**Background**

A university towing tank studies how ships steer. It needs a large planar motion mechanism: a gantry machine that swings a model hull sideways, turns it about a vertical axis and sets its height, while measuring the water's forces. It comes with a shore stand and a dummy hull, for checks on land. We expect to build two a year.

We make test rigs, with our own welding and machine shop. Suppliers nearby cast, forge, mould, extrude, print, cut sheet and gears, grind, harden and coat. Automation parts come from catalogues.

**Goals**

- Carry hulls of 3 to 5 m and up to 800 kg, normally afloat, but also hanging clear of the water.
- Sway 1 m either side, as a sine with a peak of 800 mm/s.
- Yaw 35° either side, as a sine with a peak of 30°/s.
- Set the height over 250 mm within two minutes, and hold it without power.
- Leave the hull free to heave 75 mm, pitch 5° and roll 15° either way.
- Measure side forces up to 2 kN, in total or at either attachment, and 1.5 kN along the hull.
- Supply a dummy of at least 400 kg.

**Constraints**

- The towing carriage offers ten M16 threads: five columns 890 mm apart, two rows 600 mm apart.
- Each hull has two seats 2,000 mm apart, each with four M8 threads on 150 x 230 mm.
- On land: at most 5.0 m wide, 3.5 m deep and 3.2 m high, and 5 t with the dummy. The hall's crane lifts 2 t.
- Supply is three-phase 200 V. The control cabinet is a separate project.
- The hall is damp. No lubricant may drip into the tank.
- Design to ISO 12100. A sway or yaw axis that overruns at full speed must stop without damage.
- Factory cost: at most €180,000 without the cabinet.

**Design reasoning**

## What the motions ask of the drives

A 1 m sine that peaks at 0.8 m/s accelerates at 0.8²/1 = 0.64 m/s². I estimate 1.5 t of moving machinery, so sway needs 1.5 x 0.64 + 2 kN at the hull = 3.0 kN. Spinning up the motor's rotor and the screw adds about 0.3 kN, before friction.

A 35° sine at 30°/s peaks at 0.45 rad/s². With the heaviest hull and the water it drags along, I estimate 2,600 kg m², or 1,170 N m.

The lift must raise column, linkages and a hanging hull, about 1.4 t or 14 kN.

## One carriage, one turning column

| Choice | Taken | Alternative | Why the alternative loses |
|---|---|---|---|
| Sway and yaw | One carriage with a yaw axis | Two struts that sway separately | At 35° each strut needs 1.57 m of travel either side, and their spacing along the tank must shrink by 362 mm |
| Sway drive | Ball screw | Rack and pinion | An 80 mm pinion turns at only 191 rpm, so it needs a reducer; the screw takes the motor directly |
| Yaw drive | Planetary reducer and spur wheel | Ring-shaped direct-drive motor | At 2 kN m round a 338 mm passage it strains the cost aim |
| Free heave | Swing levers | Vertical slides | A slide's seal drag acts fully on the hull; a lever's bearing friction acts at about 12 mm against a 450 mm arm |
| Structure | Welded tube | Cast bed | Two a year don't repay patterns, and a bed adds mass |

The carriage runs on two size 35 rails, 770 mm apart. With a hull hanging, some 2.3 t act 490 mm ahead of the beam: 2.3 x 9.81 x 0.49/0.77 = 14 kN on the two upper blocks, each rated 49.5 kN.

## A screw fast enough for its length

A lead of 50 mm gives 800 mm/s at 960 rpm, within the motor's 1,500. Its 32 N m give 32 x 2π/0.05 x 0.9 = 3.6 kN.

Whirling decides the rest. The bearing pairs' middles lie 2,609 mm apart. With a root of about 42 mm and the usual catalogue factors, clamping one end allows about 930 rpm without counting on the nut for support. Clamping both allows 1,350, so each end gets two preloaded taper roller bearings.

The nut sits on the carriage's left wall, and a tunnel through the right wall lets the tail housing pass inside. Without the tunnel the tail would have to stand beyond the carriage's travel. That would lengthen the screw by about 520 mm and cut its limit to about 940 rpm, below the 960 needed.

## A column that slides through the yaw axis

The column carries four size 30 rails and measures 323 mm over them. It passes through 338 mm bores and a crossed roller ring of 350 mm bore. A thin ball bearing at the deck steadies the barrel.

Eight blocks guide the column, in two sets 990 mm apart. With lift and heave at their lowest, the gimbal hangs 1,388 mm under the lower set. Even if the sway motor's 10.1 kN peak all reached it, that set would take 10.1 x (1 + 1,388/990) = 24 kN. One block is rated 38.7 kN.

Yaw turns through 35 x 160/25 = 224 to 1: 11.5 N m x 224 x 0.9 = 2,300 N m. A steady 2 kN at one attachment, 1 m from the axis, asks 2,000 N m; a 7.2 N m motor would give only 1,450.

The lift uses a self-locking Tr30x6 screw: 65 N m x 2π/0.006 x 0.35 = 24 kN. Its right-angle gear motor lies flat. An upright one of some 450 mm would reach 3.16 m before the measuring leads' conduit passes over it.

## Holding a hull that must float freely

Each end of the hull hangs from a parallelogram of lever and link, a three-component load cell and a gimbal. A counterweight balances the linkage. At 13° the lever gives 450 x sin 13° = 101 mm of heave, but also pulls its gimbal in by 11.5 mm. The bow slide is therefore locked to the head beam, and the stern slide runs free by 30 mm either way.

A hanging hull puts 3.9 kN on each gimbal. The levers then rest on stop pins 290 mm behind their pivots, so each of the lever's two pivot bearings takes 3.9 x (1 + 450/290)/2 = 5 kN, or 5.3 with the linkage's own weight, of its 11.1 kN. The hull's share on the worst slide block is about 5.7 kN of 17.8.

If the hull grounds, a switch at 11° stops the lift from descending, 15 mm before the pins.

## Making two a year

| Pieces | Material | Process | What it asks of the shape |
|---|---|---|---|
| Stands, support frame, beam | S235 tube | Sawn, welded | Separate pads for the rails, milled after welding |
| Carriage | S235 plate | Laser cut, welded | Spare thickness at seats |
| Yaw rings, barrel | S235 | Flame cut, laser cut or sawn; milled, ground | Spigots or dowels that centre each ring on the last |
| Yaw wheel, pinion | 42CrMo4 | Hobbed; pinion induction hardened | Plain spur teeth, module 4 |
| Sway screw's bearing holders | C45 | Turned | Both cup seats on one axis |
| Column | S355 tube | Flats milled after welding | Flats start 24 mm above the flange, for the cutter |
| Guide brackets, cheeks, levers, gimbals | 6061-T6 | Milled, anodised | Inside radii for cutters |
| Linkage shafts | Stainless 304 | Turned or ground bar | Plain journals |
| Dummy's weights | S235 plate | Laser cut | Few repeated outlines |
| Drip tray | S235 sheet and tube | Laser cut or sawn, welded tight | Flat strips, so that nothing is folded |

A shim of 1 to 7 mm at the screw's tail takes up the weldments' scatter. Motors, reducer, guides, screws, bearings, load cells and shock absorbers are bought.

## Stopping an axis that runs away

Sway switches trip at 1,010 mm, and shock absorbers engage at 1,025. Machinery, hull and some water, about 2.5 t, carry 2,500 x 0.8²/2 = 800 J at full speed, which 100 mm of stroke absorbs at 8 kN. Rotor and screw add about 200 J; each absorber is rated 1,500 J. That holds only with the motor off: if it keeps pushing with its peak 10.1 kN, it adds 1,010 J, about 2,010 J in all. The absorbers must therefore grow.

Yaw trips at 42°. It carries 2,600 x 0.524²/2 = 357 J. After 50 ms of delay, a brake of only 7.2 N m at the motor stops it by about 56°. Arc-shaped cams keep the switches covered to 63°.

## Leads for a hull that turns and rises

One festoon carries motor power, the other signals. Measuring leads run from a hatch under the head beam up through the hollow column, where a coil takes up the lift, and over the tower in a fixed conduit. Load cell leads bypass the sensor board. The lift motor's cable takes its own way up a tower post.

## Assembly and service

The stands go up first, then the support frame, the beam and its rails. The carriage is built on the bench with yaw gear, tower and column, then hung on its blocks. Ball screw, housings and drip tray follow, then head beam, linkages, dummy and festoons. The front cover, hood lid and head hatch give access to the terminals, the board and the column's leads.

## Checked against the brief

The yaw stops, larger sway absorbers, grease catchers under the lift and surge guides, and the safeguards ashore are not in the model yet, and hold up its release.

| Target | Verdict |
|---|---|
| 800 kg hull, hanging | To be tested; bearings, guides and lift hold it by calculation |
| Sway 1 m, 800 mm/s | Travel and speed met; force to be tested, since the estimate is 3.3 of 3.6 kN before friction |
| Yaw 35°, 30°/s | 40° and speed met; torque to be tested with the heaviest hull |
| Height 250 mm in two minutes, held | Met: 300 mm between stops, 68 s for 250, self-locking |
| Heave, pitch, roll | Met one at a time: 101 mm, 5.8°, 20°; heave and pitch share the levers' travel. For the buyer: must both reach their limits at once, which takes 75 + 1,000 x sin 5° = 162 mm? |
| 2 kN sideways, 1.5 kN along | Cells suit: rated 3 and 2 kN, and 2 kN at the gimbal makes about 300 of 600 N m. Met by calculation as a steady side force at one end: 2 kN x 1 m asks 2,000 N m of the yaw drive, within its rated 2,300 |
| Dummy 400 kg | Met: about 490 kg |
| Carriage threads, hull seats | Met: ten M16 screws at 890 and 600 mm; two plates 2,000 mm apart, each slotted for M8 on 150 x 230 mm, whether the hull is 3 or 5 m long |
| 5.0 x 3.5 x 3.2 m | Met by the machine alone: 4.26 x 3.12 x 2.89 m. Still to be checked: whether the fence ashore fits too, out of reach of the swinging dummy |
| 5 t; 2 t crane | Estimated at 3.9 to 4.5 t; the carriage unit about 1.1 t; both to be weighed. Beam and moving machinery together pass 2 t, so they must go to the tank in separate lifts |
| 200 V | Met by all three motors |
| Damp hall | To be tested: most parts are painted, plated, anodised or stainless, but the guide rails, drive screws and yaw pinion are bare steel and rely on their grease |
| No drips | Open: the drip tray serves only the sway axis; to be tested once the lift and surge guides have catchers too |
| Overrun; ISO 12100 | Sway missed with its motor still driving, 2,010 J on a 1,500 J absorber, until larger ones are fitted and tested; yaw missed until it has its damped stops, and safety ashore until it has its fence and safety controller; risk assessment still to do |
| €180,000 | Not costed; welded tube, laser-cut plate and catalogue drives serve it, but parts and hours must be priced before release |

These weak spots remain, and I accept only the play in the yaw teeth:

- Sway screw and rails have wipers but no bellows, so grease could escape over the tank. A drip tray under the beam therefore reaches out beneath both rails and the screw, and ends 10 mm short of the turning column guides; tests must show whether the screw flings grease past it. Nothing yet holds back all the grease from the column's rails, the surge rails or the lift screw: the slide plates under the surge rails have open ends and slots, and the head hatch under the lift screw has no seal. They need trays, collars or seals of their own.
- The yaw teeth have 0.2 mm of play, or 0.04° when the torque reverses.
- Yaw has no mechanical end stop, so an overrun relies on switch and brake. The lift motor then passes the conduit by an estimated 7.5 mm. Damped stops between 42° and 56° must catch the tower even if both fail; their force has to be worked out with the motor still driving.
- On land the dummy could strike the stands. The controller holds yaw to about 9° at 1 m of sway, so the full path is only possible over the tank. An interlocked fence must keep people out, and a separate safety controller must stop both axes short of the stands; the speed that allows this ashore has to be worked out.

design.py (build123d, millimetres) builds the pieces and their assembly, and ends with product, the parts list, where each made piece names the folder of its shop programs. Its other words: bodies: what moves as one, the first standing still; joins: how the copies of a body hold; joints: a tree, each at 0 in the pose drawn; stops: copies that meet at the end of a range; loops: pins that close a linkage; couples: gears, screws, belts and cables; followers: pushed along until they touch; cables: drawn only; order: each copy with the way it comes from, and how far; show: about six seconds of the product at work; along: threaded on before the wire is fixed; yearly: how many are made in a year; spec: the ratings, loads, sizes and flows of such a product; drives: what moves each axis; tools: tool points with their payload; unit: two parts of one bought reducer or screw; tolerances: datums, sizes and fits that matter, by piece. Part 1 of 6:

FILE: design.py
"""Large-amplitude planar motion mechanism for a towing tank, on its shore stand, with the calibration dummy.

x runs along the beam, y = 0 is the beam's front face, z = 0 the floor. Three axes are driven: sway, yaw and lift.
Two measuring linkages leave the hull free to heave, pitch and roll.
"""
import functools
import math
from collections import defaultdict
from contextlib import contextmanager

from build123d import *


UP, DOWN, LEFT, RIGHT, FRONT, BACK = (0, 0, 1), (0, 0, -1), (-1, 0, 0), (1, 0, 0), (0, -1, 0), (0, 1, 0)
STANDING, HANGING = (Align.CENTER, Align.CENTER, Align.MIN), (Align.CENTER, Align.CENTER, Align.MAX)
CENTRE = [(0, 0)]


def sin(angle):
    return math.sin(math.radians(angle))


def cos(angle):
    return math.cos(math.radians(angle))


def tan(angle):
    return math.tan(math.radians(angle))


def polar(radius, angle):
    return radius * cos(angle), radius * sin(angle)


def bolt_circle(diameter, count, start=0):
    return [polar(diameter / 2, start + 360 * k / count) for k in range(count)]


def row(pitch, count, middle=0):
    return [middle + pitch * (k - (count - 1) / 2) for k in range(count)]


def grid(us, vs):
    return [(u, v) for u in us for v in vs]


def corners(width, height, u=0, v=0):
    return grid(row(width, 2, u), row(height, 2, v))


def shifted(points, du, dv):
    return [(u + du, v + dv) for u, v in points]


# ---------------------------------------------------------------- sizes

# Metric screws, by thread
PITCH = {3: 0.5, 4: 0.7, 5: 0.8, 6: 1, 8: 1.25, 10: 1.5, 12: 1.75, 16: 2, 20: 2.5, 24: 3}
CLEARANCE = {3: 3.4, 4: 4.5, 5: 5.5, 6: 6.6, 8: 9, 10: 11, 12: 13.5, 16: 17.5, 20: 22, 24: 25}
COUNTERBORE = {5: 9.5, 6: 11, 8: 15, 10: 18, 12: 20}  # each 1 deeper than the head
CAP_HEAD = {3: (5.5, 2.5), 4: (7, 3), 5: (8.5, 4), 6: (10, 5), 8: (13, 6), 10: (16, 8), 12: (18, 10), 16: (24, 14)}  # across, key
BUTTON_HEAD = {3: (5.7, 1.65, 2), 4: (7.6, 2.2, 2.5), 5: (9.5, 2.75, 3), 8: (14, 4.4, 5), 10: (17.5, 5.5, 6)}  # across, high, key
HEXAGON = {8: (13, 5.3, 6.8), 10: (16, 6.4, 8.4), 12: (18, 7.5, 10.8), 16: (24, 10, 14.8), 24: (36, 15, 21.5)}  # flats, head, nut
LEAD_IN, JOURNAL_PRESS, SEAT_PRESS = 0.5, 0.012, 0.025  # on seats and spigots; k5 under a bearing; N7 round it
EDGE_BREAK, CORNER_R = 0.5, 2  # milled where a hand meets the edges and corners of a large plate
FILED_EDGE = 0.3  # the free edges of weldments, sawn ends and thin sheets are dressed by hand before coating, and the rims of holes deburred
SPOT_FACE = 3  # depth of a flange's seat, which is milled into a weldment

# Stands
TUBE, TUBE_WALL, TUBE_R = 150, 6, 10
STAND_X, STAND_W, STAND_L, STAND_H, STAND_D = 1750, 500, 1900, 1200, 600
SUPPORT_Y = 170  # front face of the posts
REAR_Y = SUPPORT_Y + STAND_D
TOE_Y = REAR_Y - STAND_L
LADDER_YS = (SUPPORT_Y + TUBE / 2, REAR_Y - TUBE / 2)
SILL_HOLE, SILL_HOLES = 40, (15, 680)  # for lifting bars, from the sill's middle
FLANGE_W, FLANGE_D, FLANGE_T, FLANGE_LIP = 530, 210, 15, 60
FLANGE_BOLTS = grid(row(94, 6), [(FLANGE_LIP - FLANGE_D) / 2])
STAND_POST_L = STAND_H - FLANGE_T - 2 * TUBE
BRACE_ANGLE = 35.5
BRACE_FOOT_Y = TOE_Y + TUBE_R + TUBE / 2 / sin(BRACE_ANGLE)
BRACE_L = (SUPPORT_Y - BRACE_FOOT_Y) / cos(BRACE_ANGLE)

# Support frame
SUPPORT_L = 2 * STAND_X + STAND_W
SUPPORT_Z = STAND_H + FLANGE_T + TUBE / 2
CROWN_H, CROWN_WALL, CROWN_Z = 100, 4.5, 2250  # the tube that ties the posts' tops
SUPPORT_POST_L = CROWN_Z - CROWN_H / 2 - SUPPORT_Z - TUBE / 2
BEAM_X = -200
STATIONS = row(890, 5, BEAM_X)
SUPPORT_POSTS = [(TUBE - SUPPORT_L) / 2, *STATIONS[1:], (SUPPORT_L - TUBE) / 2]
REST_W, REST_H, REST_T, REST_XS = 180, 112, 35, row(880, 5, BEAM_X)
NUT_PLATE = (60, 60, 25)  # behind each rest
MOUNT_W, MOUNT_H = 120, 90  # tapped pads behind the beam

# Beam
BEAM_L, BEAM_H, BEAM_Z = 3760, 840, 1770
CHORD_H, CHORD_D, CHORD_WALL, CHORD_R, CAP_T = 200, 150, 10, 15, 6
CHORD_L, BEAM_POST_L, MOUNT_T = BEAM_L - 2 * CAP_T, BEAM_H - 2 * CHORD_H, SUPPORT_Y - CHORD_D
CHORD_ZS = row(BEAM_H - CHORD_H, 2, BEAM_Z)
WELL_HOLE, WELL_FLOOR, WELL_ZS = 50, 22, row(600, 2, BEAM_Z)
WELL = [(CLEARANCE[16] / 2, 0), (24, 0), (24.8, 1), (24.8, CHORD_D), (30, CHORD_D), (30, CHORD_D + 2), (29, CHORD_D + 3), (18, CHORD_D + 3), (18, WELL_FLOOR),
        (CLEARANCE[16] / 2, WELL_FLOOR)]
PAD_L, PAD_W, PAD_T, PAD_BAR, RAIL_ZS = 1640, 70, 20, 25, row(770, 2, BEAM_Z)  # two bars under each rail, butt-welded before their seat is milled
RAIL_PLAY = 0.3  # in the groove of its pad; each surge rail is set straight by dial gauge as it is screwed down
PAD_RISE = RAIL_PLAY / 2  # each sway rail is clamped onto its groove's lower flank, which carries the carriage, and then screwed down
RAIL_SEAM_X = 1440  # each sway rail is a matched set of two lengths
# The drip tray hangs from the beam by a square tube. It stays below the carriage's back, behind the turning column guides and in front of the rests' bolts
TRAY_L, TRAY_FRONT, TRAY_T, TRAY_LIP, TRAY_BAR, TRAY_BAR_WALL, TRAY_BAR_Y, TRAY_SCREWS = 2 * PAD_L, -210, 2, 20, 50, 3, 42, row(780, 5)
TRAY_BACK, TRAY_Z = TRAY_BAR_Y + TRAY_BAR / 2, BEAM_Z - BEAM_H / 2 - TRAY_BAR - TRAY_T
TRAY_END_T, TRAY_END_XS = 6, row(TRAY_L - 20, 2)  # set in, to be welded on both sides

# Profile rails of sizes 35, 30 and 20 with their blocks, to ISO 12090
SWAY_GUIDE = dict(length=3230, width=34, height=29, pitch=80, screw=8, bolt=30, sink=12, top=48, block=(112, 80, 100, 68, 18), holes=corners(62, 82), thread=10, deep=18)
LIFT_GUIDE = dict(length=1400, width=28, height=26, pitch=80, screw=8, bolt=25, last_bolt=22, sink=12, top=42, block=(98, 70, 90, 60, 16), holes=corners(52, 72), thread=10, deep=16)
SURGE_GUIDE = dict(length=340, width=20, height=17.5, pitch=60, screw=5, bolt=16, sink=8.5, top=30, block=(77.5, 50.5, 44, 44, 8), holes=corners(36, 32), thread=5, deep=7)
STRONG_SCREW = "Cap screw 12.9"  # zinc flake; for the surge guides, tightened to 11 N m in the rails and to 8 N m in the blocks

# Sway drive
SWAY_TRIP, SWAY_FREE, DAMPER_STROKE = 1010, 1025, 100  # tests use 1000; then the limit switches trip, and then the shock absorbers meet their stops
SWAY = SWAY_FREE + DAMPER_STROKE
SCREW_Y, SCREW_Z, SCREW_D, SCREW_LEAD, SCREW_TURNS, SCREW_BALL = -160, 1745, 50, 50, 50, 9
DRIVE_X, DRIVE_BASE_W, DRIVE_BASE_H, BASE_T = -1680, 210, 580, 20
DRIVE_SCREWS = grid(row(70, 3), row(530, 2))
DRIVE_DEPTH, DRIVE_H, MOTOR_WALL_T, BEARING_WALL_T, SHELF_T, COVER_T = 265, 340, 20, 25, 12, 3
MOTOR_X, CARTRIDGE_X = -1775, -1585  # the seats of their flanges
BEARING_WALL_X = CARTRIDGE_X + SPOT_FACE - BEARING_WALL_T
SHELF_W, SHELF_D = BEARING_WALL_X - MOTOR_X - MOTOR_WALL_T, DRIVE_DEPTH - COVER_T
SHELF_SCREWS = row(100, 2)
WALL_BORE, SWAY_MOTOR_SPIGOT = (SCREW_Y + BASE_T, SCREW_Z - BEAM_Z), 200
CARTRIDGE_D, CARTRIDGE_T, CARTRIDGE_FACE, CARTRIDGE_BOLTS = 110, 20, 224, bolt_circle(190, 8, 22.5)
MOTOR_SEAT, CARTRIDGE_SEAT = SWAY_MOTOR_SPIGOT + 0.12, CARTRIDGE_D + 0.12  # the bellows coupling takes up this play
# Taper roller bearings: bore, outside, width, cone, cup, corner, roller, rollers, their lean, and from the apex to the cup and to the rollers
SWAY_TAPER = (40, 80, 19.75, 18, 16, 1.5, 9.4, 17, 11.992, 131.026, 144.387)  # 30208
CARTRIDGE_RIB, CARTRIDGE_NOSE = (-5, 10), 45  # the cups' shoulders, from the flange's seat
SWAY_CUP_R = (SWAY_TAPER[1] - SEAT_PRESS) / 2
CARTRIDGE = [(40.5, -25), (54, -25), (54.98, -24), (54.98, 0), (110, 0), (110, CARTRIDGE_T - 1), (109, CARTRIDGE_T), (55, CARTRIDGE_T), (55, CARTRIDGE_NOSE - 1),
             (54, CARTRIDGE_NOSE), (40.5, CARTRIDGE_NOSE), (SWAY_CUP_R, CARTRIDGE_NOSE - 1), (SWAY_CUP_R, CARTRIDGE_RIB[1]), (35, CARTRIDGE_RIB[1]), (35, CARTRIDGE_RIB[0]),
             (SWAY_CUP_R, CARTRIDGE_RIB[0]), (SWAY_CUP_R, -24)]
SHOULDER_X = CARTRIDGE_X + CARTRIDGE_RIB[1] + SWAY_TAPER[2]
SCREW_JOURNAL_L, SCREW_END_D, SCREW_END_L, SCREW_LAND = 72, 35, 120, 25
SEAL, SEAL_LEAD_IN = (50, 80, 8), 3
COUPLING_D, COUPLING_L, SWAY_COUPLING_X = 95, 100, -1682
NUT_D, NUT_L, NUT_FLANGE_D, NUT_FLANGE_T, NUT_FACE, NUT_FACE_R, NUT_SCREWS = 90, 130, 135, 20, 140, 20, bolt_circle(112, 6, 30)
TAIL_X, TAIL_BASE_W, TAIL_BASE_H, TAIL_L = 1095, 180, 340, 240
TAIL_AXIS = -SCREW_Y - BASE_T - TAIL_L / 2  # from the housing's middle
TAIL_SCREWS, TAIL_LID_SCREWS = grid(row(41, 4), row(280, 2)), corners(110, CHORD_H - CHORD_WALL)
# Against whirl, the screw's tail is clamped like its driven end: in two preloaded 30208, back to back
HOLDER_D, HOLDER_T, HOLDER_BOLTS = 170, 33, bolt_circle(140, 4, 45)
HOLDER_HUB_D, HOLDER_HUB_L, HOLDER_RIB = 100, 37, [z + HOLDER_T - CARTRIDGE_NOSE for z in CARTRIDGE_RIB]  # inside the housing
HOLDER = [(40.5, -HOLDER_HUB_L), (HOLDER_HUB_D / 2 - 1, -HOLDER_HUB_L), (HOLDER_HUB_D / 2, 1 - HOLDER_HUB_L), (HOLDER_HUB_D / 2, 0), (HOLDER_D / 2, 0),
          (HOLDER_D / 2, HOLDER_T - 1), (HOLDER_D / 2 - 1, HOLDER_T), (40.5, HOLDER_T), (SWAY_CUP_R, HOLDER_T - 1), (SWAY_CUP_R, HOLDER_RIB[1]), (35, HOLDER_RIB[1]),
          (35, HOLDER_RIB[0]), (SWAY_CUP_R, HOLDER_RIB[0]), (SWAY_CUP_R, 1 - HOLDER_HUB_L)]
TAIL_HOLE, TAIL_FACE, TAIL_SKIM = HOLDER_HUB_D + 2, HOLDER_D + 4, 1  # room to line the holder up, on a face that is milled square
TAIL_SHIM_BORE, TAIL_SHIM_T = HOLDER_HUB_D + 0.6, 4
HOLDER_X = TAIL_X - CHORD_D / 2 + TAIL_SKIM - TAIL_SHIM_T
TAIL_SHOULDER_X = HOLDER_X - HOLDER_RIB[1] - SWAY_TAPER[2]
SCREW_SPAN = TAIL_SHOULDER_X - SHOULDER_X
STOP_L, STOP_H, STOP_T, STOP_Z, STOP_SCREWS = 125, 90, 60, 1525, grid(row(40, 3), [-25])
# Two shock absorbers behind the carriage. Each stops the 800 J of full speed and heaviest hull with 8 kN, or 1.4 kN on a load cell
DAMPER_D, DAMPER_L, DAMPER_AXIS, DAMPER_ROD, DAMPER_CAP, DAMPER_PISTON = 45, 220, 28, 14, (30, 10), (30, 20)
DAMPER_X, DAMPER_Z, DAMPER_GLAND, DAMPER_FEET = 275, 1505, 40, row(160, 2, -105)
DAMPER_SCREWS = grid(DAMPER_FEET, row(62, 2))

# Servo motors: flange square, its thickness, body, brake and encoder lengths, spigot, bolt circle, shaft and its length
SWAY_MOTOR = dict(flange=220, plate=20, body=370, brake=30, encoder=45, spigot=SWAY_MOTOR_SPIGOT, bolts=bolt_circle(235, 4, 45), shaft=42, shaft_l=85, sockets=(310, 400))
YAW_MOTOR = dict(flange=180, plate=18, body=175, brake=62, encoder=55, spigot=114.3, bolts=bolt_circle(200, 4, 45), shaft=35, shaft_l=79, sockets=(205, 282))

# Carriage
CAR_W, CAR_FRONT, CAR_BOTTOM, CAR_TOP = 750, -1070, 1460, 2030
FLOOR_T, SIDE_T, FRONT_T, BACK_T, DECK_T = 20, 15, 12, 22, 15
CAR_BACK = -PAD_T - SWAY_GUIDE["top"] - BACK_T  # inner face of the back plates
DECK_Z, FLOOR_Z = CAR_TOP - DECK_T, CAR_BOTTOM + FLOOR_T
BLOCK_XS, TAB_W, TAB_DROP, BACK_RISE = row(620, 2), 120, 55, 240
EAR_L, EAR_TOP, EAR_BOTTOM = 240, 2200, 1400  # gussets that run out to the blocks
TUNNEL_Y, TUNNEL_H = -280, 240  # lets the tail housing pass
DECK_SCREW_YS, DECK_DOWEL, DECK_DOWEL_Y = row(160, 5, -700), (8, 30), -780
WINDOW_W, WINDOW_H, WINDOW_Z = 520, 240, 1710
COVER_W, COVER_H, COVER_Z = 590, 380, 1740
COVER_SCREWS = [p for p in grid(row(281, 3), row(178, 3)) if p != (0, 0)]
PLATE_W, PLATE_H, PLATE_T, PLATE_V = 308, 140, 1, -27
PLATE_SCREWS = corners(296, 128)
STRIP_AT, STRIP_H, STRIP_SCREWS = (-205, -25), 26, grid([0], row(130, 2))
GUARD_L, GUARD_W, GUARD_T = 72, 28, 6
STOP_X = SWAY + DAMPER_X + DAMPER_CAP[1] + STOP_L / 2
BACK_SCREWS = [p for x in BLOCK_XS for p in shifted(SWAY_GUIDE["holes"], x, 0)]
BACK_DAMPER_SCREWS = [(side * x, v) for side in (-1, 1) for x, v in shifted(DAMPER_SCREWS, DAMPER_X, DAMPER_Z - RAIL_ZS[0])]

# Yaw
YAW, YAW_Y, YAW_Z = 40, -490, CAR_BOTTOM + SPOT_FACE
DECK_SCREWS = shifted(grid(row(CAR_W - SIDE_T, 2), DECK_SCREW_YS), 0, -YAW_Y)
DECK_DOWELS = grid(row(CAR_W - SIDE_T, 2), [DECK_DOWEL_Y - YAW_Y])
FLOOR_WAY = (-290, -400)  # for the encoder's cable, from the yaw axis
SLEW = (350, 540, 45)  # crossed roller ring
SLEW_INNER_BOLTS, SLEW_OUTER_BOLTS = bolt_circle(385, 12, 15), bolt_circle(505, 12, 15)
HOUSING_D, HOUSING_BORE, HOUSING_T, HOUSING_PILOT, HOUSING_PILOT_H, HOUSING_BOLTS = 630, 470, 30, 556, 10, bolt_circle(590, 24)
PASSAGE = 338  # clears the column's rails
HUB_D, SPIGOT_H, RECESS_H, PILOT_PLAY = 430, 5, 6, 0.06  # from the floor to the tower's base, each ring is centred on the one before
DRUM_D, DRUM_H, DRUM_HUB_H, RIB_REACH, RIB_W, RIBS = 470, 115, 34, 268, 30, 8
DRUM_HOLES, WHEEL_HOLES = bolt_circle(496, RIBS), bolt_circle(540, 6)  # to lift and hold the rings
DRUM_SCREWS, DRUM_DOWELS, DRUM_PLUG_DROP = [polar(205, a + 90 * k) for k in range(4) for a in (32, 58)], bolt_circle(430, 2, 45), 94
GUIDE_PLATE_D, GUIDE_PLATE_T = 540, 24
GUIDE_Z = YAW_Z - DRUM_H - GUIDE_PLATE_T
MODULE, WHEEL_TEETH, PINION_TEETH, BACKLASH, WHEEL_W, WHEEL_HUB_H, PINION_W = 4, 160, 25, 0.1, 40, 10, 46
CENTRES = MODULE * (WHEEL_TEETH + PINION_TEETH) / 2
WHEEL_Z = YAW_Z + SLEW[2] + WHEEL_HUB_H
PINION_Z = WHEEL_Z - (PINION_W - WHEEL_W) / 2
PINION_L = 70
PINION_HUB = [(36, PINION_W), (33, PINION_W + 3), (33, PINION_L)]
PINION_BORE, PINION_KEY, KEY_SEAT = 35, (10, 8, 63), 5  # DIN 6885
KEYWAY_W, KEYWAY_TO, KEYWAY_R = PINION_KEY[0], PINION_BORE / 2 + 3.3, 0.6  # JS9, since the torque reverses
PINION_BEARING = (25, 62, 17)  # 6305
STEP_W, STEP_D, STEP_T, STEP_PILOT, STEP_BOLTS = 200, 90, 20, 70, corners(160, 50)  # the pinion's bearing plate; its pilot sets the gears' centres
SHAFT_Z = FLOOR_Z + STEP_T - PINION_BEARING[2]
SHAFT_D, SHAFT_L, SHAFT_SEAT, JOURNAL_R = 40, 305, PINION_Z - SHAFT_Z, (PINION_BEARING[0] + JOURNAL_PRESS) / 2
PINION_SHAFT = [(0, 0), (11.8, 0), (JOURNAL_R, 1), (JOURNAL_R, SHAFT_SEAT + 0.5), (16.8, SHAFT_SEAT + 0.5), (17.49, SHAFT_SEAT + 1.5), (17.49, SHAFT_SEAT + PINION_L),
                (SHAFT_D / 2, SHAFT_SEAT + PINION_L), (SHAFT_D / 2, SHAFT_L - 1), (SHAFT_D / 2 - 1, SHAFT_L), (0, SHAFT_L)]
SPACER_L = SHAFT_SEAT - PINION_BEARING[2]
PINION_SPACER = [(12.6, 0), (16, 0), (16, 3), (22, 3), (22, SPACER_L), (12.6, SPACER_L)]
MUFF_D, MUFF_L = 77, 108  # the rigid coupling
REDUCER_RATIO, REDUCER_D, REDUCER_DROP, REDUCER_H, REDUCER_SHAFT_L = 35, 140, 150, 95, 80
REDUCER_FOOT, REDUCER_SCREWS = (250, 170, 15), corners(216, 120)
BARREL_D, BARREL_WALL, BARREL_FLANGE_T = 355.6, 8, 20
BARREL_FOOT_D, BARREL_FOOT_SCREWS, BARREL_HEAD_D, BARREL_HEAD_SCREWS = 480, bolt_circle(440, 12), 394, [polar(185, a + 90 * k) for k in range(4) for a in (24, 66)]
TOWER_Z = 2190  # top of the tower's base
BARREL_Z = WHEEL_Z + WHEEL_W + BARREL_FLANGE_T
NECK_BEARING = (406.4, 444.5, 19.05)
COLLAR_D, COLLAR_FOOT, COLLAR_SEAT, DECK_HOLE, REDUCER_SEAT = 418, 13, 22, 456, REDUCER_D + 0.04
NECK_SEAT, NECK_JOURNAL = NECK_BEARING[1] + 0.03, NECK_BEARING[0] + 0.04
NECK_FLOAT = 2  # the outer ring slides up or down by what the weldments stray
NECK_D, NECK_T, NECK_LIP, NECK_SCREWS, NECK_Z = 516, 30, 409, bolt_circle(482, 8, 22.5), CAR_TOP + NECK_FLOAT
BARREL_L, BARREL_HEAD_H = NECK_Z - COLLAR_FOOT - BARREL_Z, TOWER_Z - GUIDE_PLATE_T - NECK_Z - COLLAR_SEAT
ENCODER_ANGLE = -90 - 15 * 360 / WHEEL_TEETH
ENCODER_D, ENCODER_L, ENCODER_SHAFT, ENCODER_PILOT, ENCODER_GEAR_W = 72, 98, 12, 36, 12
ENCODER_MOUNT_H, ENCODER_MOUNT_SCREWS, ENCODER_SCREWS = 32, bolt_circle(62, 3, 60), bolt_circle(52, 3)
ENCODER_MOUNT = [(18.5, 0), (39, 0), (40, 1), (40, ENCODER_MOUNT_H), (ENCODER_PILOT / 2, ENCODER_MOUNT_H), (ENCODER_PILOT / 2, 0.5)]
GEAR_HUB_D, GEAR_HUB_H, ENCODER_GEAR_Z = 30, 14, WHEEL_Z + WHEEL_W - ENCODER_GEAR_W

# Lift
LIFT = (-280, 20)
COLUMN_D, COLUMN_WALL, COLUMN_Z, COLUMN_L = 280, 16, 1138, 1444
COLUMN_FLAT, FLAT_START = 135, 24  # deep enough to clean up on a bowed, oval tube; the cutter stops short of the flange
COLUMN_TOP = COLUMN_Z + COLUMN_L
RAIL_ANGLES = (0, 90, 180, 270)
POST_ANGLES = [a + side for a in RAIL_ANGLES for side in (30, 60)]
HUB_FLANGE_D, HUB_BORE, HUB_FLANGE_T, HUB_BOLTS, HUB_DOWELS = 420, 230, 20, bolt_circle(370, 8, 22.5), bolt_circle(370, 2, 45)
HUB_DOWEL = (10, 40)
BRACKET_W, BRACKET_H, BRACKET_REACH, BRACKET_WALL, BRACKET_FOOT, BRACKET_RIB, BRACKET_BLOCK = 110, 104, 87, 20, 16, 36, 62
BRACKET_SCREWS, BRACKET_CORNER = grid([70], row(76, 2)), 16
BRACKET_R = COLUMN_FLAT + LIFT_GUIDE["top"]
GAUGE_W, GAUGE_H, GAUGE_T, GAUGE_GRIP, GAUGE_R, GAUGE_ANGLES = 70, 90, 20, 48, 182, (232, 308)
GAUGE_SCREWS, GAUGE_TAPS = grid([0], row(54, 2)), corners(26, 34, 0, -58)
POST_D, POST_L, POST_R = 30, 425, 232
POST = [(0, 0), (POST_D / 2 - 1, 0), (POST_D / 2, 1), (POST_D / 2, POST_L - 1), (POST_D / 2 - 1, POST_L), (0, POST_L)]
POSTS = [polar(POST_R, a) for a in POST_ANGLES]
TOP_D, TOP_T, TOP_Z = 505, 20, TOWER_Z + POST_L
CAP_RIM, CAP_PLUG, CAP_WEB, CAP_SCREW_DROP = 8, 36, 14, 22
CAP_SCREW_ANGLES = [a + side for a in RAIL_ANGLES for side in (22, 68)]
LIFT_D, LIFT_LEAD = 30, 6  # Tr30x6
LIFT_NUT_D, LIFT_NUT_FLANGE, LIFT_NUT_T, LIFT_NUT_TAIL, LIFT_NUT_SCREWS = 46, 84, 15, 18, bolt_circle(66, 4, 45)
LIFT_NUT_L = TOP_Z - LIFT[1] - COLUMN_TOP + CAP_WEB  # above its flange: its end is the upper stop
PLUG_R = COLUMN_D / 2 - COLUMN_WALL - 0.25  # for a nominal bore; each cap is turned to its tube's measured one
COLUMN_CAP = [(23.5, -CAP_WEB), (90, -CAP_WEB), (90, -CAP_PLUG), (PLUG_R - 1, -CAP_PLUG), (PLUG_R, 1 - CAP_PLUG), (PLUG_R, 0), (COLUMN_FLAT - 0.5, 0),
              (COLUMN_FLAT - 0.5, CAP_RIM - 1), (COLUMN_FLAT - 1.5, CAP_RIM), (LIFT_NUT_D / 2, CAP_RIM), (LIFT_NUT_D / 2, 0.5 - CAP_WEB)]
LIFT_END_Z = COLUMN_TOP - CAP_WEB - LIFT_NUT_T - LIFT_NUT_TAIL + LIFT[0]
LIFT_STOP_D, LIFT_STOP_T = 50, 12
CABLE_WAY, CABLE_WAY_D = (0, 105), 25  # through the top plate and the column's cap
LOOM_POST = (CABLE_WAY[0] + 26, CABLE_WAY[1])  # the leads that hang in the column are tied to it
LIFT_TAPER = (25, 52, 16.25, 15, 13, 1, 6.3, 16, 11.921, 82.886, 93.196)  # 30205
THRUST_H, THRUST_T, THRUST_RIB, THRUST_SCREWS, GEARHEAD_SCREWS = 48, 15, (20, 36), bolt_circle(146, 4), corners(68, 68)
THRUST_RIM, RISER_H = THRUST_H + 4, 30  # the lock nut stands clear of the rim for its hook spanner and key; the riser goes on after it
RISER = [(35.5, 0), (60, 0), (60, RISER_H - 1), (59, RISER_H), (35, RISER_H), (35, LEAD_IN)]
LIFT_CUP_R = (LIFT_TAPER[1] - SEAT_PRESS) / 2
THRUST_HOUSING = [(26.5, 0), (85, 0), (85, THRUST_T - 1), (84, THRUST_T), (60, THRUST_T), (60, THRUST_H), (34.98, THRUST_H), (34.98, THRUST_RIM - LEAD_IN), (34.5, THRUST_RIM),
                  (26.5, THRUST_RIM), (LIFT_CUP_R, THRUST_RIM - 1), (LIFT_CUP_R, THRUST_RIB[1]), (22.5, THRUST_RIB[1]), (22.5, THRUST_RIB[0]), (LIFT_CUP_R, THRUST_RIB[0]), (LIFT_CUP_R, 1)]
THRUST_Z = TOP_Z + TOP_T
GEARHEAD_Z, GEARHEAD_W, GEARHEAD_H, GEARHEAD_AXIS = THRUST_Z + THRUST_H + RISER_H, 108, 106, 54
LIFT_BOX_X, LIFT_BOX_Z = 215, GEARHEAD_Z - 12  # where the cable enters the motor's terminal box
LIFT_WAY = (212, -82)  # for that cable, through the top plate
LIFT_END_D, LIFT_KEY, LIFT_KEY_SEAT, LIFT_KEY_Z = 20, (6, 6, 32), 3.5, GEARHEAD_Z + 50

# Head beam; along it, places are measured from the yaw axis
HEAD_W, HEAD_H, HEAD_L, HEAD_WALL, HEAD_R, HEAD_PAD_T = 400, 200, 1500, 8, 12, 22
HEAD_TOP = COLUMN_Z - HUB_FLANGE_T - HEAD_PAD_T
HEAD_BOTTOM = HEAD_TOP - HEAD_H
EYE_Y, EYE_Z, LEVEL_Y, LEVEL_FOOT_T, LEVEL_SCREWS = -640, -65, -610, 8, bolt_circle(82, 3, 90)
HEAD_WAY, HAND_HOLE, HATCH_W, HATCH_T, HATCH_SCREWS = 200, 220, 260, 5, corners(240, 160)  # a hand reaches through the beam into the column
HEAD_DRAINS = corners(300, 40)  # under the pad, through both walls
# Sockets in the hatch, as at the bow
LEAD_SOCKETS, LEAD_SOCKET_H, LEAD_PLUG_L = dict(zip(("roll", "pitch", "cell", "heave", "switch"), grid(row(32, 5), [-45]))), 12, 48
END_LEADS = {"bow": ("heave", "switch", "cell", "pitch", "roll"), "stern": ("heave", "switch", "cell")}
SURGE, SURGE_Y, SURGE_XS = 30, -572, row(332, 2)
SURGE_BLOCK_YS = row(176, 2, SURGE_Y)
SURGE_PAD_L, SURGE_PAD_W, SURGE_PAD_T, SURGE_PAD_BAR = SURGE_GUIDE["length"], 32, 8, 12
SURGE_Z = HEAD_BOTTOM - SURGE_PAD_T
LOCK_W, LOCK_H, SLOT_L, LOCK_SCREWS = 60, 55, 100, grid(row(36, 2), [0])

# Measuring linkage, as at the bow; the one at the stern is turned half round
SLIDE_W, SLIDE_L, SLIDE_T, SLIDE_Y = 396, 650, 20, -745
SLIDE_Z = SURGE_Z - SURGE_GUIDE["top"] - SLIDE_T
EDGE_T, EDGE_H, EDGE_SCREWS = 12, 40, row(174, 4)
GRIP_SIZE, GRIP_SCREWS = (84, 30, 20), grid(row(56, 2), [0])
GRIP_Y = SLIDE_Y - SLIDE_L / 2 + GRIP_SIZE[1] / 2
CHEEK_X, CHEEK_T, CHEEK_SCREW_YS = 145, 20, [*row(80, 5, -885), *row(46, 2, SURGE_Y)]
GIMBAL_Y, GIMBAL_Z, LEVER_L, LEVER_Z, LINK_Z, HEAVE = -1000, 255, 450, 542, 480, 13  # 13 degrees are 101 of heave
PIVOT_Y = GIMBAL_Y + LEVER_L
CHEEK = [(-1065, SLIDE_Z), (-1065, 808), (-970, 697), (-970, 440), (-245, 440), (-245, 670), (-425, SLIDE_Z)]
CHEEK_WINDOW = [(-860, 770), (-860, 510), (-740, 510), (-740, 770)]
BAR_H, BAR_T, BAR_X, TAIL_ARM = 58, 20, 120, 330
STOP_PIN = (16, 40)  # m6 in H7, with retaining compound; the rear pair bears a hull that hangs clear of the water
STOP_PINS = [(PIVOT_Y + side * (arm * cos(HEAVE) - (BAR_H + STOP_PIN[0]) / 2 * sin(HEAVE)), LEVER_Z + arm * sin(HEAVE) + (BAR_H + STOP_PIN[0]) / 2 * cos(HEAVE))
             for side, arm in ((-1, 395), (1, 290))]
# A switch in the cheek sees the lever's tail come down, 15 of lift before the stop pins
HEAVE_TRIP, TRIP_ARM, HEAVE_SWITCH_L, HEAVE_SWITCH_GAP = 11, 285, 35, 1.5
HEAVE_SWITCH = (PIVOT_Y + TRIP_ARM * cos(HEAVE_TRIP) - BAR_H / 2 * sin(HEAVE_TRIP), LEVER_Z - TRIP_ARM * sin(HEAVE_TRIP) - BAR_H / 2 * cos(HEAVE_TRIP))
TIE_Y, TIE_Z, TIE_W, TIE_T, TIE_SCREWS = -510, 628, 100, 40, corners(70, 20)  # joins the cheeks beside the pivots
WEB_Y, WEB_T, WEB_H, WEB_SCREW_DROPS = -895, 15, 176, row(66, 3, 88)
WEB_SCREWS = [(WEB_Y - WEB_T / 2, SLIDE_Z - drop) for drop in WEB_SCREW_DROPS]
WEB_WINDOW, WEB_WINDOWS = (96, 120), grid(row(132, 2), [-85])
GUSSET_L, GUSSET_H, GUSSET_T, GUSSET_SCREWS = 128, 120, 20, (35, 95)
SLIDE_BLOCK_SCREWS = [(x + v, y + u) for x, y in grid(SURGE_XS, SURGE_BLOCK_YS) for u, v in SURGE_GUIDE["holes"]]
SLIDE_FRAME_SCREWS = grid(row(2 * CHEEK_X + CHEEK_T, 2), CHEEK_SCREW_YS) + [(0, WEB_Y - WEB_T - u) for u in GUSSET_SCREWS]
RUNG_W, RUNG_T, RUNG_SCREWS, RUNGS = 100, 40, row(70, 2), row(120, 3, -195)
WEIGHT_W, WEIGHT_H, WEIGHT_ARM, WEIGHT_DROP, WEIGHT_SCREWS = 150, 160, 270, 60, row(70, 2)  # balances the linkage to 1 kg
NOSE_W, NOSE_D, NOSE_H, NOSE_Z, NOSE_PANEL, NOSE_PANEL_R = 230, 140, 106, 458, (195, 58, 1.5), 5.5
# Lever and link swing on through shafts in 3005 bearings, which take 5.3 kN each when the heaviest hull hangs
HEAVE_BEARING, HEAVE_JOURNAL, AXLE_D, HEAVE_RING_D, END_WASHER_T = (25, 47, 16), 24.99, 32, 31, 5
HEAVE_SEAT, HEAVE_SLEEVE_L = HEAVE_BEARING[1] - SEAT_PRESS, BAR_X + BAR_T - HEAVE_BEARING[2] - NOSE_W / 2
CLAMP_GAP = 1  # a shaft ends short of its bearing's face, so that the washer always clamps ring and sleeve
NOSE_SHAFT_END, AXLE_END = BAR_X + BAR_T - CLAMP_GAP, CHEEK_X + CHEEK_T - CLAMP_GAP
HEAVE_SLEEVE = [(12.55, 0), (HEAVE_RING_D / 2, 0), (HEAVE_RING_D / 2, HEAVE_SLEEVE_L), (12.55, HEAVE_SLEEVE_L)]
END_WASHER = [(0, 0), (HEAVE_RING_D / 2, 0), (HEAVE_RING_D / 2, END_WASHER_T - 1), (HEAVE_RING_D / 2 - 1, END_WASHER_T), (0, END_WASHER_T)]
# The gimbal's 3201 bearings sit on ISO 7379 shoulder screws; each shoulder goes 15 into a reamed seat and stays clear of its floor
PIVOT_BEARING, PIVOT_SHOULDER, PIVOT_STACK, PIVOT_THREAD, PIVOT_HEAD = (12, 32, 15.9), 40, 25, 16, 9
SHOULDER_SEAT = PIVOT_SHOULDER - PIVOT_STACK + 2 * CLAMP_GAP
PIVOT_SEAT, SLEEVE_L = PIVOT_BEARING[1] - SEAT_PRESS, PIVOT_STACK - PIVOT_BEARING[2]
PIVOT_SLEEVE = [(6.05, 0), (11, 0), (11, 5), (8.5, 7.5), (8.5, SLEEVE_L), (6.05, SLEEVE_L)]
CELL_D, CELL_H, CELL_FLANGE, CELL_FLANGE_T, CELL_FOOT_T, CELL_TOP_SCREWS, CELL_FOOT_SCREWS = 130, 108, 140, 18, 12, corners(114, 114), corners(130, 64)
FORK_W, FORK_D, FORK_LEG, FORK_BRIDGE, FORK_DROP = 152, 80, 20, 30, 33  # the legs' ends stop the roll
FORK_RISE = NOSE_Z - CELL_H - GIMBAL_Z
ROLL, ROLL_LOCKS = 20, grid(row(80, 2), [-12])  # set screws in the ears, drawn parked; run into the cross, they lock the roll
EAR_Y, EAR_T, EAR_SCREWS = 46, 20, row(100, 2)
EAR_HOLES = grid(EAR_SCREWS, row(2 * EAR_Y + EAR_T, 2))
CROSS = (FORK_W - 2 * PIVOT_STACK, 2 * (EAR_Y + EAR_T - PIVOT_STACK), 40)
MODEL_PLATE, MODEL_SCREWS = (200, 300, 15), corners(150, 230)  # slots for M8
ANGLE_SENSOR_SCREWS, HEAVE_SENSOR_SCREWS = grid(row(44, 2), [0]), grid(row(62, 2), [0])

# Dummy hull
KEEL_W, KEEL_H, KEEL_WALL, KEEL_L = 220, 90, 10, 3120
CASTOR_H, CASTOR_BALL, CASTORS = 78, 72, grid(row(308, 2), [-60])
STACK_W, STACK_D, STACK_BASE_T, SLAB_T, SLAB_BEVEL = 434, 290, 15, 12, 1
SIDE_SLAB_W, INNER_SLAB_W, SIDE_SLABS, TOP_SLABS, INNER_SLABS = 95, 150, 8, 10, 6
STUD_L, STUD_YS, INNER_BOLTS = 280, row(200, 2), grid([0], row(150, 2))
STUDS = grid(row(STACK_W - SIDE_SLAB_W, 2), STUD_YS)
STACK_Y = (STACK_D - KEEL_L) / 2
KEEL_TOP = CASTOR_H + STACK_BASE_T + KEEL_H
EAR_DROP = GIMBAL_Z - KEEL_TOP - MODEL_PLATE[2]

# Festoon
TRACK_X, TRACK_Y, TRACK_TOP, TRACK_L, TRACK_W, TRACK_H, TRACK_WALL, TRACK_SLOT = -140, -1160, 1982, 3650, 50, 65, 3, 14
OUTRIGGER_XS, OUTRIGGER_W, OUTRIGGER_H, OUTRIGGER_WALL, OUTRIGGER_R = (-1825, 1565), 50, 100, 5, 8
FOOT_W, FOOT_H, FOOT_T, FOOT_SCREWS = 70, 240, 25, corners(40, 50, 0, 125)
OUTRIGGER_L, OUTRIGGER_Z = -TRACK_Y - TRACK_W / 2 - FOOT_T - 2, TRACK_TOP - OUTRIGGER_H / 2
OUTRIGGER_Y = -FOOT_T - OUTRIGGER_L / 2
TONGUE_W, TONGUE_L, TONGUE_T = 36, 130, 8
TROLLEY_L, TROLLEY_W, TROLLEY_H, TROLLEY_DROP, TROLLEY_SCREWS = 90, 30, 24, 80, grid(row(50, 2), [0])
RING_W, RING_SIZES = 24, {"power": (76, 36, 148), "signal": (52, 32, 122)}  # outside, bore, drop from the track's top
END_CLAMP_L, END_CLAMP_ROOM = 62, 0.5  # room beside and over the track, which the clamp's screw presses onto its floor
# Free trolleys: place, share of the carriage's travel, swivel of the cable ring
POWER_TROLLEYS = [(-1500, 0.29, 70), (-1195, 0.46, 80), (-935, 0.59, 105)]
SIGNAL_TROLLEYS = [(1250, 0.25, 285), (828, 0.5, 115), (268, 0.85, 130)]
TOW_XS, TOW_REACH, TOW_Z, TOW_EYE, TOW_T = (-362, -26), 110, 1878, 62, 6
TOW_PLAY, TOW_FLOAT = 0.5, 10  # each pin stands through an upright slot in its link, so that the towed trolley follows the track
TOW_PIN_R, TOW_PIN_L = 14, CAR_FRONT - COVER_T - TRACK_Y + TROLLEY_W / 2 + TOW_T + TOW_FLOAT
TOW_FLANGE_T, TOW_SCREWS = 8, bolt_circle(52, 4, 45)
TOW_PIN = [(0, 0), (35, 0), (35, TOW_FLANGE_T - 1), (34, TOW_FLANGE_T), (TOW_PIN_R, TOW_FLANGE_T), (TOW_PIN_R, TOW_PIN_L - 1), (TOW_PIN_R - 1, TOW_PIN_L), (0, TOW_PIN_L)]
TOW_PIN_XS = (TOW_XS[0] + TOW_REACH, TOW_XS[1] - TOW_REACH)
TOW_HOLES = [p for x in TOW_PIN_XS for p in shifted(TOW_SCREWS, x, TOW_Z - COVER_Z)]

# Electrical fittings
POWER_BOX, POWER_BOX_Y, POWER_SOCKETS = (250, 100, 130), -105, row(52, 3)
SIGNAL_BOX, SIGNAL_BOX_Y, SIGNAL_SOCKETS = (300, 70, 70), -260, row(46, 6)
BOX_WALL, GLAND_H = 4, 24
POWER_BOX_FEET, SIGNAL_BOX_FEET = grid([0], row(POWER_BOX[1] + 24, 2)), grid(row(SIGNAL_BOX[0] + 24, 2), [0])
POWER_THREAD, SIGNAL_THREAD, PLUG_GRIP, POWER_PLUG_L, SIGNAL_PLUG_L = 40, 16, 10, 120, 55
DUCT_X, DUCT_Y, DUCT_L, DUCT_W, DUCT_H, DUCT_WALL, DUCT_SCREWS = 93, -1035, 470, 60, 55, 2, grid(row(400, 2), [0])
HOOD_X, HOOD_Y, HOOD_W, HOOD_L, HOOD_WALL, HOOD_R, HOOD_PLATE_T = 253, -900, 120, 160, 5, 8, 8
HOOD_FOOT, HOOD_SCREWS, HOOD_SOCKETS, HOOD_GLANDS = (130, 180), corners(90, 156), grid([22], row(40, 2, 8)), grid([58], row(34, 2, -16))
SIGNAL_SOCKET_L, CELL_THREAD, CELL_PLUG_L = 45, 27, 70
HOOD_WINDOW, HOOD_LID, HOOD_LID_SCREWS = (120, 80), (154, 100), corners(140, 60)  # at its back, to reach the board
HOOD_TOP = CAR_TOP + HOOD_L + 2 * HOOD_PLATE_T
CONDUIT_D, CONDUIT_WALL, CONDUIT_RISE, CONDUIT_BEND, CONDUIT_R, CONDUIT_RUN = 42.4, 3.2, 520, 87, 130, 325  # the lift motor swings under its run
CONDUIT_HEADING = math.degrees(math.atan2(YAW_Y - HOOD_Y, -HOOD_X))
BOSS_R, BOSS_H, BOSS_SCREWS, BOSS_SET_SCREWS = 47.5, 38, bolt_circle(72, 4, 45), (0, 90)
CONDUIT_BOSS = [(21.4, 0), (BOSS_R, 0), (BOSS_R, BOSS_H - 3), (BOSS_R - 3, BOSS_H), (22, BOSS_H), (21.4, BOSS_H - 1)]
BOARD, BOARD_HOLES, STANDOFF_H = (96, 72, 1.6), corners(86, 62), 12
BOARD_PLUGS = {"carriage": (-24, 27), "lift encoder": (0, 27), "angles": (24, 27), "switches": (-24, 14), "bow switch": (10, 14), "stern switch": (24, 14),
               "lift low": (-34, 1), "lift high": (-22, 1), "stern heave": (-7, 1), "bow roll": (7, 1), "bow pitch": (21, 1), "bow heave": (35, 1)}
BOARD_AT, DECK_WAY = (HOOD_X, HOOD_Y - 14), (HOOD_X, HOOD_Y + 36)
SENSOR_W, SENSOR_H, SENSOR_FOOT_T, SENSOR_SCREWS = 30, 60, 6, grid(row(18, 2), [26])
DOG_D, DOG_L, DOG_GRIP, SENSOR_GAP = 20, 54, 30, 4
SWITCH_PLATE, SWITCH_PLATE_SCREWS = (50, 80, 12), grid(row(30, 2), [55])
SWAY_SENSOR_Z = CHORD_ZS[0] + CHORD_H / 2 + SWITCH_PLATE[2]
# The sway dogs run level with the switches' heads, and cover them all through the shock absorbers' stroke
SWAY_DOG, SWAY_DOG_SCREWS, DOG_XS, DOG_Z = (130, SENSOR_W, 40), grid(row(90, 2), [0]), row(540, 2), SWAY_SENSOR_Z + SENSOR_H - SENSOR_W / 2
DOG_EDGE = DOG_XS[1] + SWAY_DOG[0] / 2
SWAY_SENSOR_XS = (-DOG_EDGE - SWAY_TRIP, -DOG_EDGE, DOG_EDGE + SWAY_TRIP)  # limit, home, limit
SWAY_SENSOR_Y = CAR_BACK + BACK_T + SWAY_DOG[2] + SENSOR_GAP + SENSOR_W / 2
# The yaw cams trip their switches 2 degrees past the range, and cover them all through the brake's run
CAM_R, CAM_START, CAM_ARC = CAR_W / 2 - SIDE_T - SENSOR_H - SENSOR_GAP - DOG_D / 2, YAW + 5, 15
CAM_ANGLES = (-CAM_START - CAM_ARC / 2, 180 + CAM_START + CAM_ARC / 2)
CAM_SCREWS = shifted([polar(CAM_R, a) for a in row(CAM_ARC, 2)], -CAM_R, 0)
YAW_SENSOR_Z = 1590
LIFT_DOG_ANGLE, LIFT_DOG_DROP, LIFT_SENSOR_RS = 135, 38, (186, 213)

BEAM_EARTHS, DECK_EARTH, LUG_T, LUG_L = [(-2000, 60), (-2040, 60)], (-200, -950), 2, 28  # M6 earth points, masked from paint
# Saddles for cable ties: behind the upper chord; on the deck, by place and heading
SADDLE_H, SADDLE_FLOOR, CHORD_SADDLES = 10, 2, grid([-1840, -1570, -1220, -650, 240, 1130], [2015])
DECK_SADDLES = [(-315, -820, BACK), (-315, -400, BACK), (150, -150, RIGHT)]

# Cables; a loop is listed by its x and z, and where it twists by its swing in y, toward the carriage
POWER_D, SIGNAL_D, ENCODER_CABLE_D, SCREENED_D, LEAD_D, BLACK_SHEATH, GREY_SHEATH = 13, 9, 8, 6, 4.5, "black rubber", "#b4b4b6 rubber"
EARTH_D, CABLE_TIE_D, WRAP_D, WRAP = 7, 2.5, 28, "#c3c8ce plastic"
LOOP_SWING, LACE_D, LACED_BELOW, COIL_R, COIL_PITCH, LOOM_D, LIFT_CABLE_POST = 80, 4, 1650, 95, 500, 20, POSTS[-1]
END_LOOP = [(-2085, 1815), (-2155, 1730), (-2125, 1630), (-2025, 1585), (-1935, 1630), (-1880, 1830)]
POWER_LOOPS = [[(-1780, 1710), (-1720, 1525), (-1712, 1320), (-1662, 1250), (-1610, 1320), (-1520, 1750)],
               [(-1490, 1750), (-1428, 1345), (-1358, 1270), (-1280, 1325), (-1200, 1745)],
               [(-1205, 1750), (-1215, 1550), (-1170, 1345), (-1080, 1280), (-985, 1340), (-895, 1740)],
               [(-970, 1750), (-965, 1550), (-910, 1300), (-780, 1195), (-660, 1295), (-490, 1750)]]
SIGNAL_LOOPS = [[(1712, 1770), (1708, 1590), (1625, 1390), (1475, 1325), (1325, 1420), (1235, 1780)],
                [(1262, 1775), (1240, 1600), (1160, 1415), (1030, 1350), (915, 1410), (845, 1775)],
                [(800, 1785), (675, 1455), (525, 1370), (410, 1425), (310, 1780)],
                [(222, 1785), (175, 1590, -25), (128, 1430, -35), (140, 1368, 10), (158, 1430, 55), (135, 1580, 50), (75, 1805)]]

STEEL, BRIGHT_STEEL, ALLOY_STEEL, ALUMINIUM = "mild steel S235", "steel C45", "alloy steel 42CrMo4", "aluminium 6061-T6"
DARK, LIGHT, SLATE, MID, WHITE = "#77797c paint", "#b9bcc0 paint", "#414a57 paint", "#939498 paint", "#e6e8ea paint"
BLACK, BLACK_ANODISED, ANODISED, ZINC, CHROME = "#18191b paint", "#18191b anodised", "anodised aluminium", "zinc steel", "chrome"


# ---------------------------------------------------------------- features

PIECES = {}


def piece(name, entry):
    """Lists a piece, and builds its shape once."""
    PIECES[name] = entry
    return functools.cache


def made(name, material, finish, **more):
    return piece(name, {"folder": name.lower().replace(" ", "_"), "material": material, "finish": finish, **more})


def bought(name, sold_as, material, finish, grams, threads=()):
    return piece(name, {"bought": sold_as, "material": material, "finish": finish, "grams": grams, "threads": list(threads)})


def at(x=0, y=0, z=0, up=UP, along=None):
    """A place: the piece's z points up, its x along."""
    return Plane((x, y, z), x_dir=along or (BACK if abs(up[0]) == 1 else RIGHT), z_dir=up).location


def on(place, points, height=0):
    return [place * Pos(u, v, height) for u, v in points]


def above(z, points=CENTRE):
    return [at(x, y, z) for x, y in points]


def below(z, points=CENTRE):
    return [at(x, y, z, DOWN) for x, y in points]


def radial(radius, angle, z):
    """A place that looks away from the z axis, with its x upright."""
    return at(*polar(radius, angle), z, (cos(angle), sin(angle), 0), UP)


def threads(places, size, depth, male=False, pitch=None):
    return [{"male": male, "d": size, "pitch": pitch or PITCH[size], "from": tuple(p.position), "to": tuple((p * Pos(0, 0, -depth)).position)} for p in places]


def drill(places, diameter, depth):
    with Locations(*places):
        Cylinder(diameter / 2, depth, align=HANGING, mode=Mode.SUBTRACT)


def lead_in(places, diameter):
    with Locations(*places):
        Cone(diameter / 2 - LEAD_IN, diameter / 2 + LEAD_IN, 2 * LEAD_IN, align=HANGING, mode=Mode.SUBTRACT)


def seat(places, diameter, depth):
    drill(places, diameter, depth)
    lead_in(places, diameter)


def clear(places, size, depth):
    drill(places, CLEARANCE[size], depth)


def counterbore(places, size, depth, sunk=None):
    clear(places, size, depth)
    drill(places, COUNTERBORE[size], sunk or size + 1)


def tap(places, size, depth):
    """A blind thread, drilled three pitches deeper."""
    drill(places, size, depth)
    drill(places, size - PITCH[size], depth + 3 * PITCH[size])


def tap_through(places, size, depth):
    drill(places, size, depth)


def disc(diameter, z0, z1, mode=Mode.ADD):
    with Locations((0, 0, z0)):
        Cylinder(diameter / 2, z1 - z0, align=STANDING, mode=mode)


def bore(diameter, z0, z1):
    disc(diameter, z0, z1, Mode.SUBTRACT)


def slab(width, depth, z0, z1, radius=0, centres=CENTRE, mode=Mode.ADD):
    with BuildSketch(Plane.XY.offset(z0)) as outline:
        with Locations(*centres):
            RectangleRounded(width, depth, radius) if radius else Rectangle(width, depth)
    extrude(outline.sketch, z1 - z0, dir=UP, mode=mode)


def prism(points, z0, z1, radius=0, mode=Mode.ADD, rounded=None):
    """An outline, with all its corners rounded or only those listed."""
    with BuildSketch(Plane.XY.offset(z0)) as outline:
        Polygon(*points, align=None)
        if radius:
            fillet([v for v in outline.vertices() if any(math.dist((v.X, v.Y), p) < 0.01 for p in rounded or points)], radius)
    extrude(outline.sketch, z1 - z0, dir=UP, mode=mode)


def break_edges(size=EDGE_BREAK, sides=(UP, DOWN)):
    """Chamfers a plate's outline and windows, before its holes go in."""
    levels = edges().filter_by(Plane.XY).group_by(Axis.Z)
    chamfer([edge for side in sides for edge in levels[-1 if side == UP else 0]], size)


def polygon_bar(flats, sides, z0, z1, mode=Mode.ADD, plane=Plane.XY):
    with BuildSketch(plane.offset(z0)) as outline:
        RegularPolygon(flats / 2, sides, major_radius=False, rotation=22.5 if sides == 8 else 0)
    extrude(outline.sketch, z1 - z0, dir=plane.z_dir, mode=mode)


def turned(profile):
    """Revolves (radius, z) points about z."""
    with BuildSketch(Plane.XZ) as half:
        Polygon(*profile, align=None)
    revolve(half.sketch, Axis.Z)


def spigot(diameter, root, end):
    turned([(0, root), (diameter / 2, root), (diameter / 2, end - math.copysign(LEAD_IN, end - root)), (diameter / 2 - LEAD_IN, end), (0, end)])


def box_tube(width, height, wall, radius, length, mitres=(0, 0)):
    """Along x, about its middle; a mitre lengthens the +y side at the +x end."""
    with BuildSketch(Plane.YZ) as section:
        RectangleRounded(width, height, radius)
        RectangleRounded(width - 2 * wall, height - 2 * wall, radius - wall, mode=Mode.SUBTRACT)
    extrude(section.sketch, length / 2 + width, both=True)
    for side, angle in zip((-1, 1), mitres):
        split(bisect_by=Plane((side * length / 2, 0, 0), z_dir=(-side * cos(angle), side * sin(angle), 0)))


def keyseat(place, key, depth):
    with BuildSketch(Plane(place)) as outline:
        SlotOverall(key[2], key[0])
    extrude(outline.sketch, -depth, mode=Mode.SUBTRACT)


def spur_gear(teeth, width):
    """Involute teeth of 20 degrees, one of them on +x."""
    pitch = MODULE * teeth / 2
    base, root, foot, tip = pitch * cos(20), pitch - 1.25 * MODULE, pitch - 0.85 * MODULE, pitch + MODULE

    def unwound(radius):
        pressure = math.acos(min(base / radius, 1))
        return math.degrees(math.tan(pressure) - pressure)

    def flank(radius, side, middle, fillet=0):
        return polar(radius, middle + side * (90 / teeth + math.degrees((fillet - BACKLASH / 2) / pitch) + unwound(pitch) - unwound(radius)))

    edges, spread = [], 0.3 * MODULE
    for k in range(teeth):
        middle, following = 360 * k / teeth, 360 * (k + 1) / teeth
        for side in (-1, 1):
            edges.append(Edge.make_three_point_arc(flank(root, side, middle, spread), flank(root + 0.3 * (foot - root), side, middle, 0.4 * spread), flank(foot, side, middle)))
            edges.append(Edge.make_three_point_arc(*(flank(r, side, middle) for r in (foot, pitch, tip))))
        edges.append(Edge.make_three_point_arc(flank(tip, -1, middle), polar(tip, middle), flank(tip, 1, middle)))
        edges.append(Edge.make_line(flank(root, 1, middle, spread), flank(root, -1, following, spread)))
    extrude(Face(Wire(edges)), width, dir=UP)


def rail_holes(guide):
    return row(guide["pitch"], (guide["length"] - 40) // guide["pitch"] + 1)


def rail_pad(guide, length, width, bar, seat_height, middle=0):
    """A flat bar with a groove that seats the rail; its middle lies so far along the rail."""
    slab(length, width, 0, bar)
    slab(length, guide["width"] + RAIL_PLAY, seat_height, bar, mode=Mode.SUBTRACT)
    tap_through(above(seat_height, [(u - middle, 0) for u in rail_holes(guide) if abs(u - middle) < length / 2]), guide["screw"], seat_height)


def pivot_seat(places, wall, bearing=PIVOT_BEARING):
    """Takes a pivot bearing flush, against a shoulder for its outer ring."""
    seat(places, bearing[1] - SEAT_PRESS, bearing[2])
    drill(places, bearing[1] - 7, wall)


# ---------------------------------------------------------------- stands and support frame

def square_tube(length, height=TUBE, wall=TUBE_WALL):
    box_tube(TUBE, height, wall, TUBE_R, length)


def frame_side(length, height=TUBE, wall=TUBE_WALL):
    """One side of a mitred frame, by its outer length."""
    box_tube(TUBE, height, wall, TUBE_R, length - TUBE, (-45, 45))


@made("Stand sill", STEEL, DARK)
def make_stand_sill():
    with BuildPart() as sill:
        frame_side(STAND_L)
        drill([at(x, TUBE / 2, 0, BACK) for x in SILL_HOLES], SILL_HOLE, TUBE)
    return sill.part


@made("Stand end", STEEL, DARK)
def make_stand_end():
    with BuildPart() as end:
        frame_side(STAND_W)
    return end.part


@made("Frame side", STEEL, DARK)
def make_frame_side():
    with BuildPart() as side:
        frame_side(STAND_D)
    return side.part


@made("Stand tie", STEEL, DARK)
def make_stand_tie():
    with BuildPart() as tie:
        square_tube(STAND_W - 2 * TUBE)
    return tie.part


@made("Stand post", STEEL, DARK)
def make_stand_post():
    with BuildPart() as post:
        square_tube(STAND_POST_L)
    return post.part


@made("Stand brace", STEEL, DARK)
def make_stand_brace():
    with BuildPart() as brace:
        box_tube(TUBE, TUBE, TUBE_WALL, TUBE_R, BRACE_L, (BRACE_ANGLE - 90, BRACE_ANGLE))
    return brace.part


@made("Stand flange", STEEL, DARK)
def make_stand_flange():
    with BuildPart() as flange:
        slab(FLANGE_W, FLANGE_D, 0, FLANGE_T, 3)
        break_edges(FILED_EDGE)
        clear(above(FLANGE_T, FLANGE_BOLTS), 16, FLANGE_T)
    return flange.part


@made("Support front chord", STEEL, DARK)
def make_support_front_chord():
    with BuildPart() as chord:
        frame_side(SUPPORT_L)
        clear([at(x, TUBE / 2, 0, BACK) for x in REST_XS], 24, TUBE_WALL)
    return chord.part


@made("Support rear chord", STEEL, DARK)
def make_support_rear_chord():
    with BuildPart() as chord:
        frame_side(SUPPORT_L)
    return chord.part


@made("Rest nut plate", STEEL, DARK)
def make_rest_nut_plate():
    width, height, thick = NUT_PLATE
    with BuildPart() as pad:
        slab(width, height, 0, thick, 3)
        tap_through(above(thick), 24, thick)
    return pad.part


@made("Support tie", STEEL, DARK)
def make_support_tie():
    with BuildPart() as tie:
        square_tube(STAND_D - 2 * TUBE)
    return tie.part


@made("Support post", STEEL, DARK)
def make_support_post():
    with BuildPart() as post:
        square_tube(SUPPORT_POST_L)
    return post.part


@made("Crown chord", STEEL, DARK)
def make_crown_chord():
    with BuildPart() as chord:
        frame_side(SUPPORT_L, CROWN_H, CROWN_WALL)
    return chord.part


@made("Crown side", STEEL, DARK)
def make_crown_side():
    with BuildPart() as side:
        frame_side(STAND_D, CROWN_H, CROWN_WALL)
    return side.part


@made("Crown tie", STEEL, DARK)
def make_crown_tie():
    with BuildPart() as tie:
        square_tube(STAND_D - 2 * TUBE, CROWN_H, CROWN_WALL)
    return tie.part


@made("Mount pad", STEEL, DARK)
def make_mount_pad():
    with BuildPart() as pad:
        slab(MOUNT_W, MOUNT_H, 0, MOUNT_T, 3)
        tap_through(above(MOUNT_T), 16, MOUNT_T)
    return pad.part


@made("Beam rest", STEEL, ZINC)
def make_beam_rest():
    with BuildPart() as rest:
        slab(REST_W, REST_H, 0, REST_T, centres=[(0, BEAM_Z - BEAM_H / 2 - SUPPORT_Z - REST_H / 2)])
        clear(above(REST_T), 24, REST_T)
    return rest.part


# ---------------------------------------------------------------- beam

def beam_tube(length):
    box_tube(CHORD_D, CHORD_H, CHORD_WALL, CHORD_R, length)


def chord_front(level, points):
    """Places on a chord's front wall, from the machine's x and z."""
    return [at(x - BEAM_X, -CHORD_D / 2, z - CHORD_ZS[level], FRONT) for x, z in points if abs(z - CHORD_ZS[level]) < CHORD_H / 2]
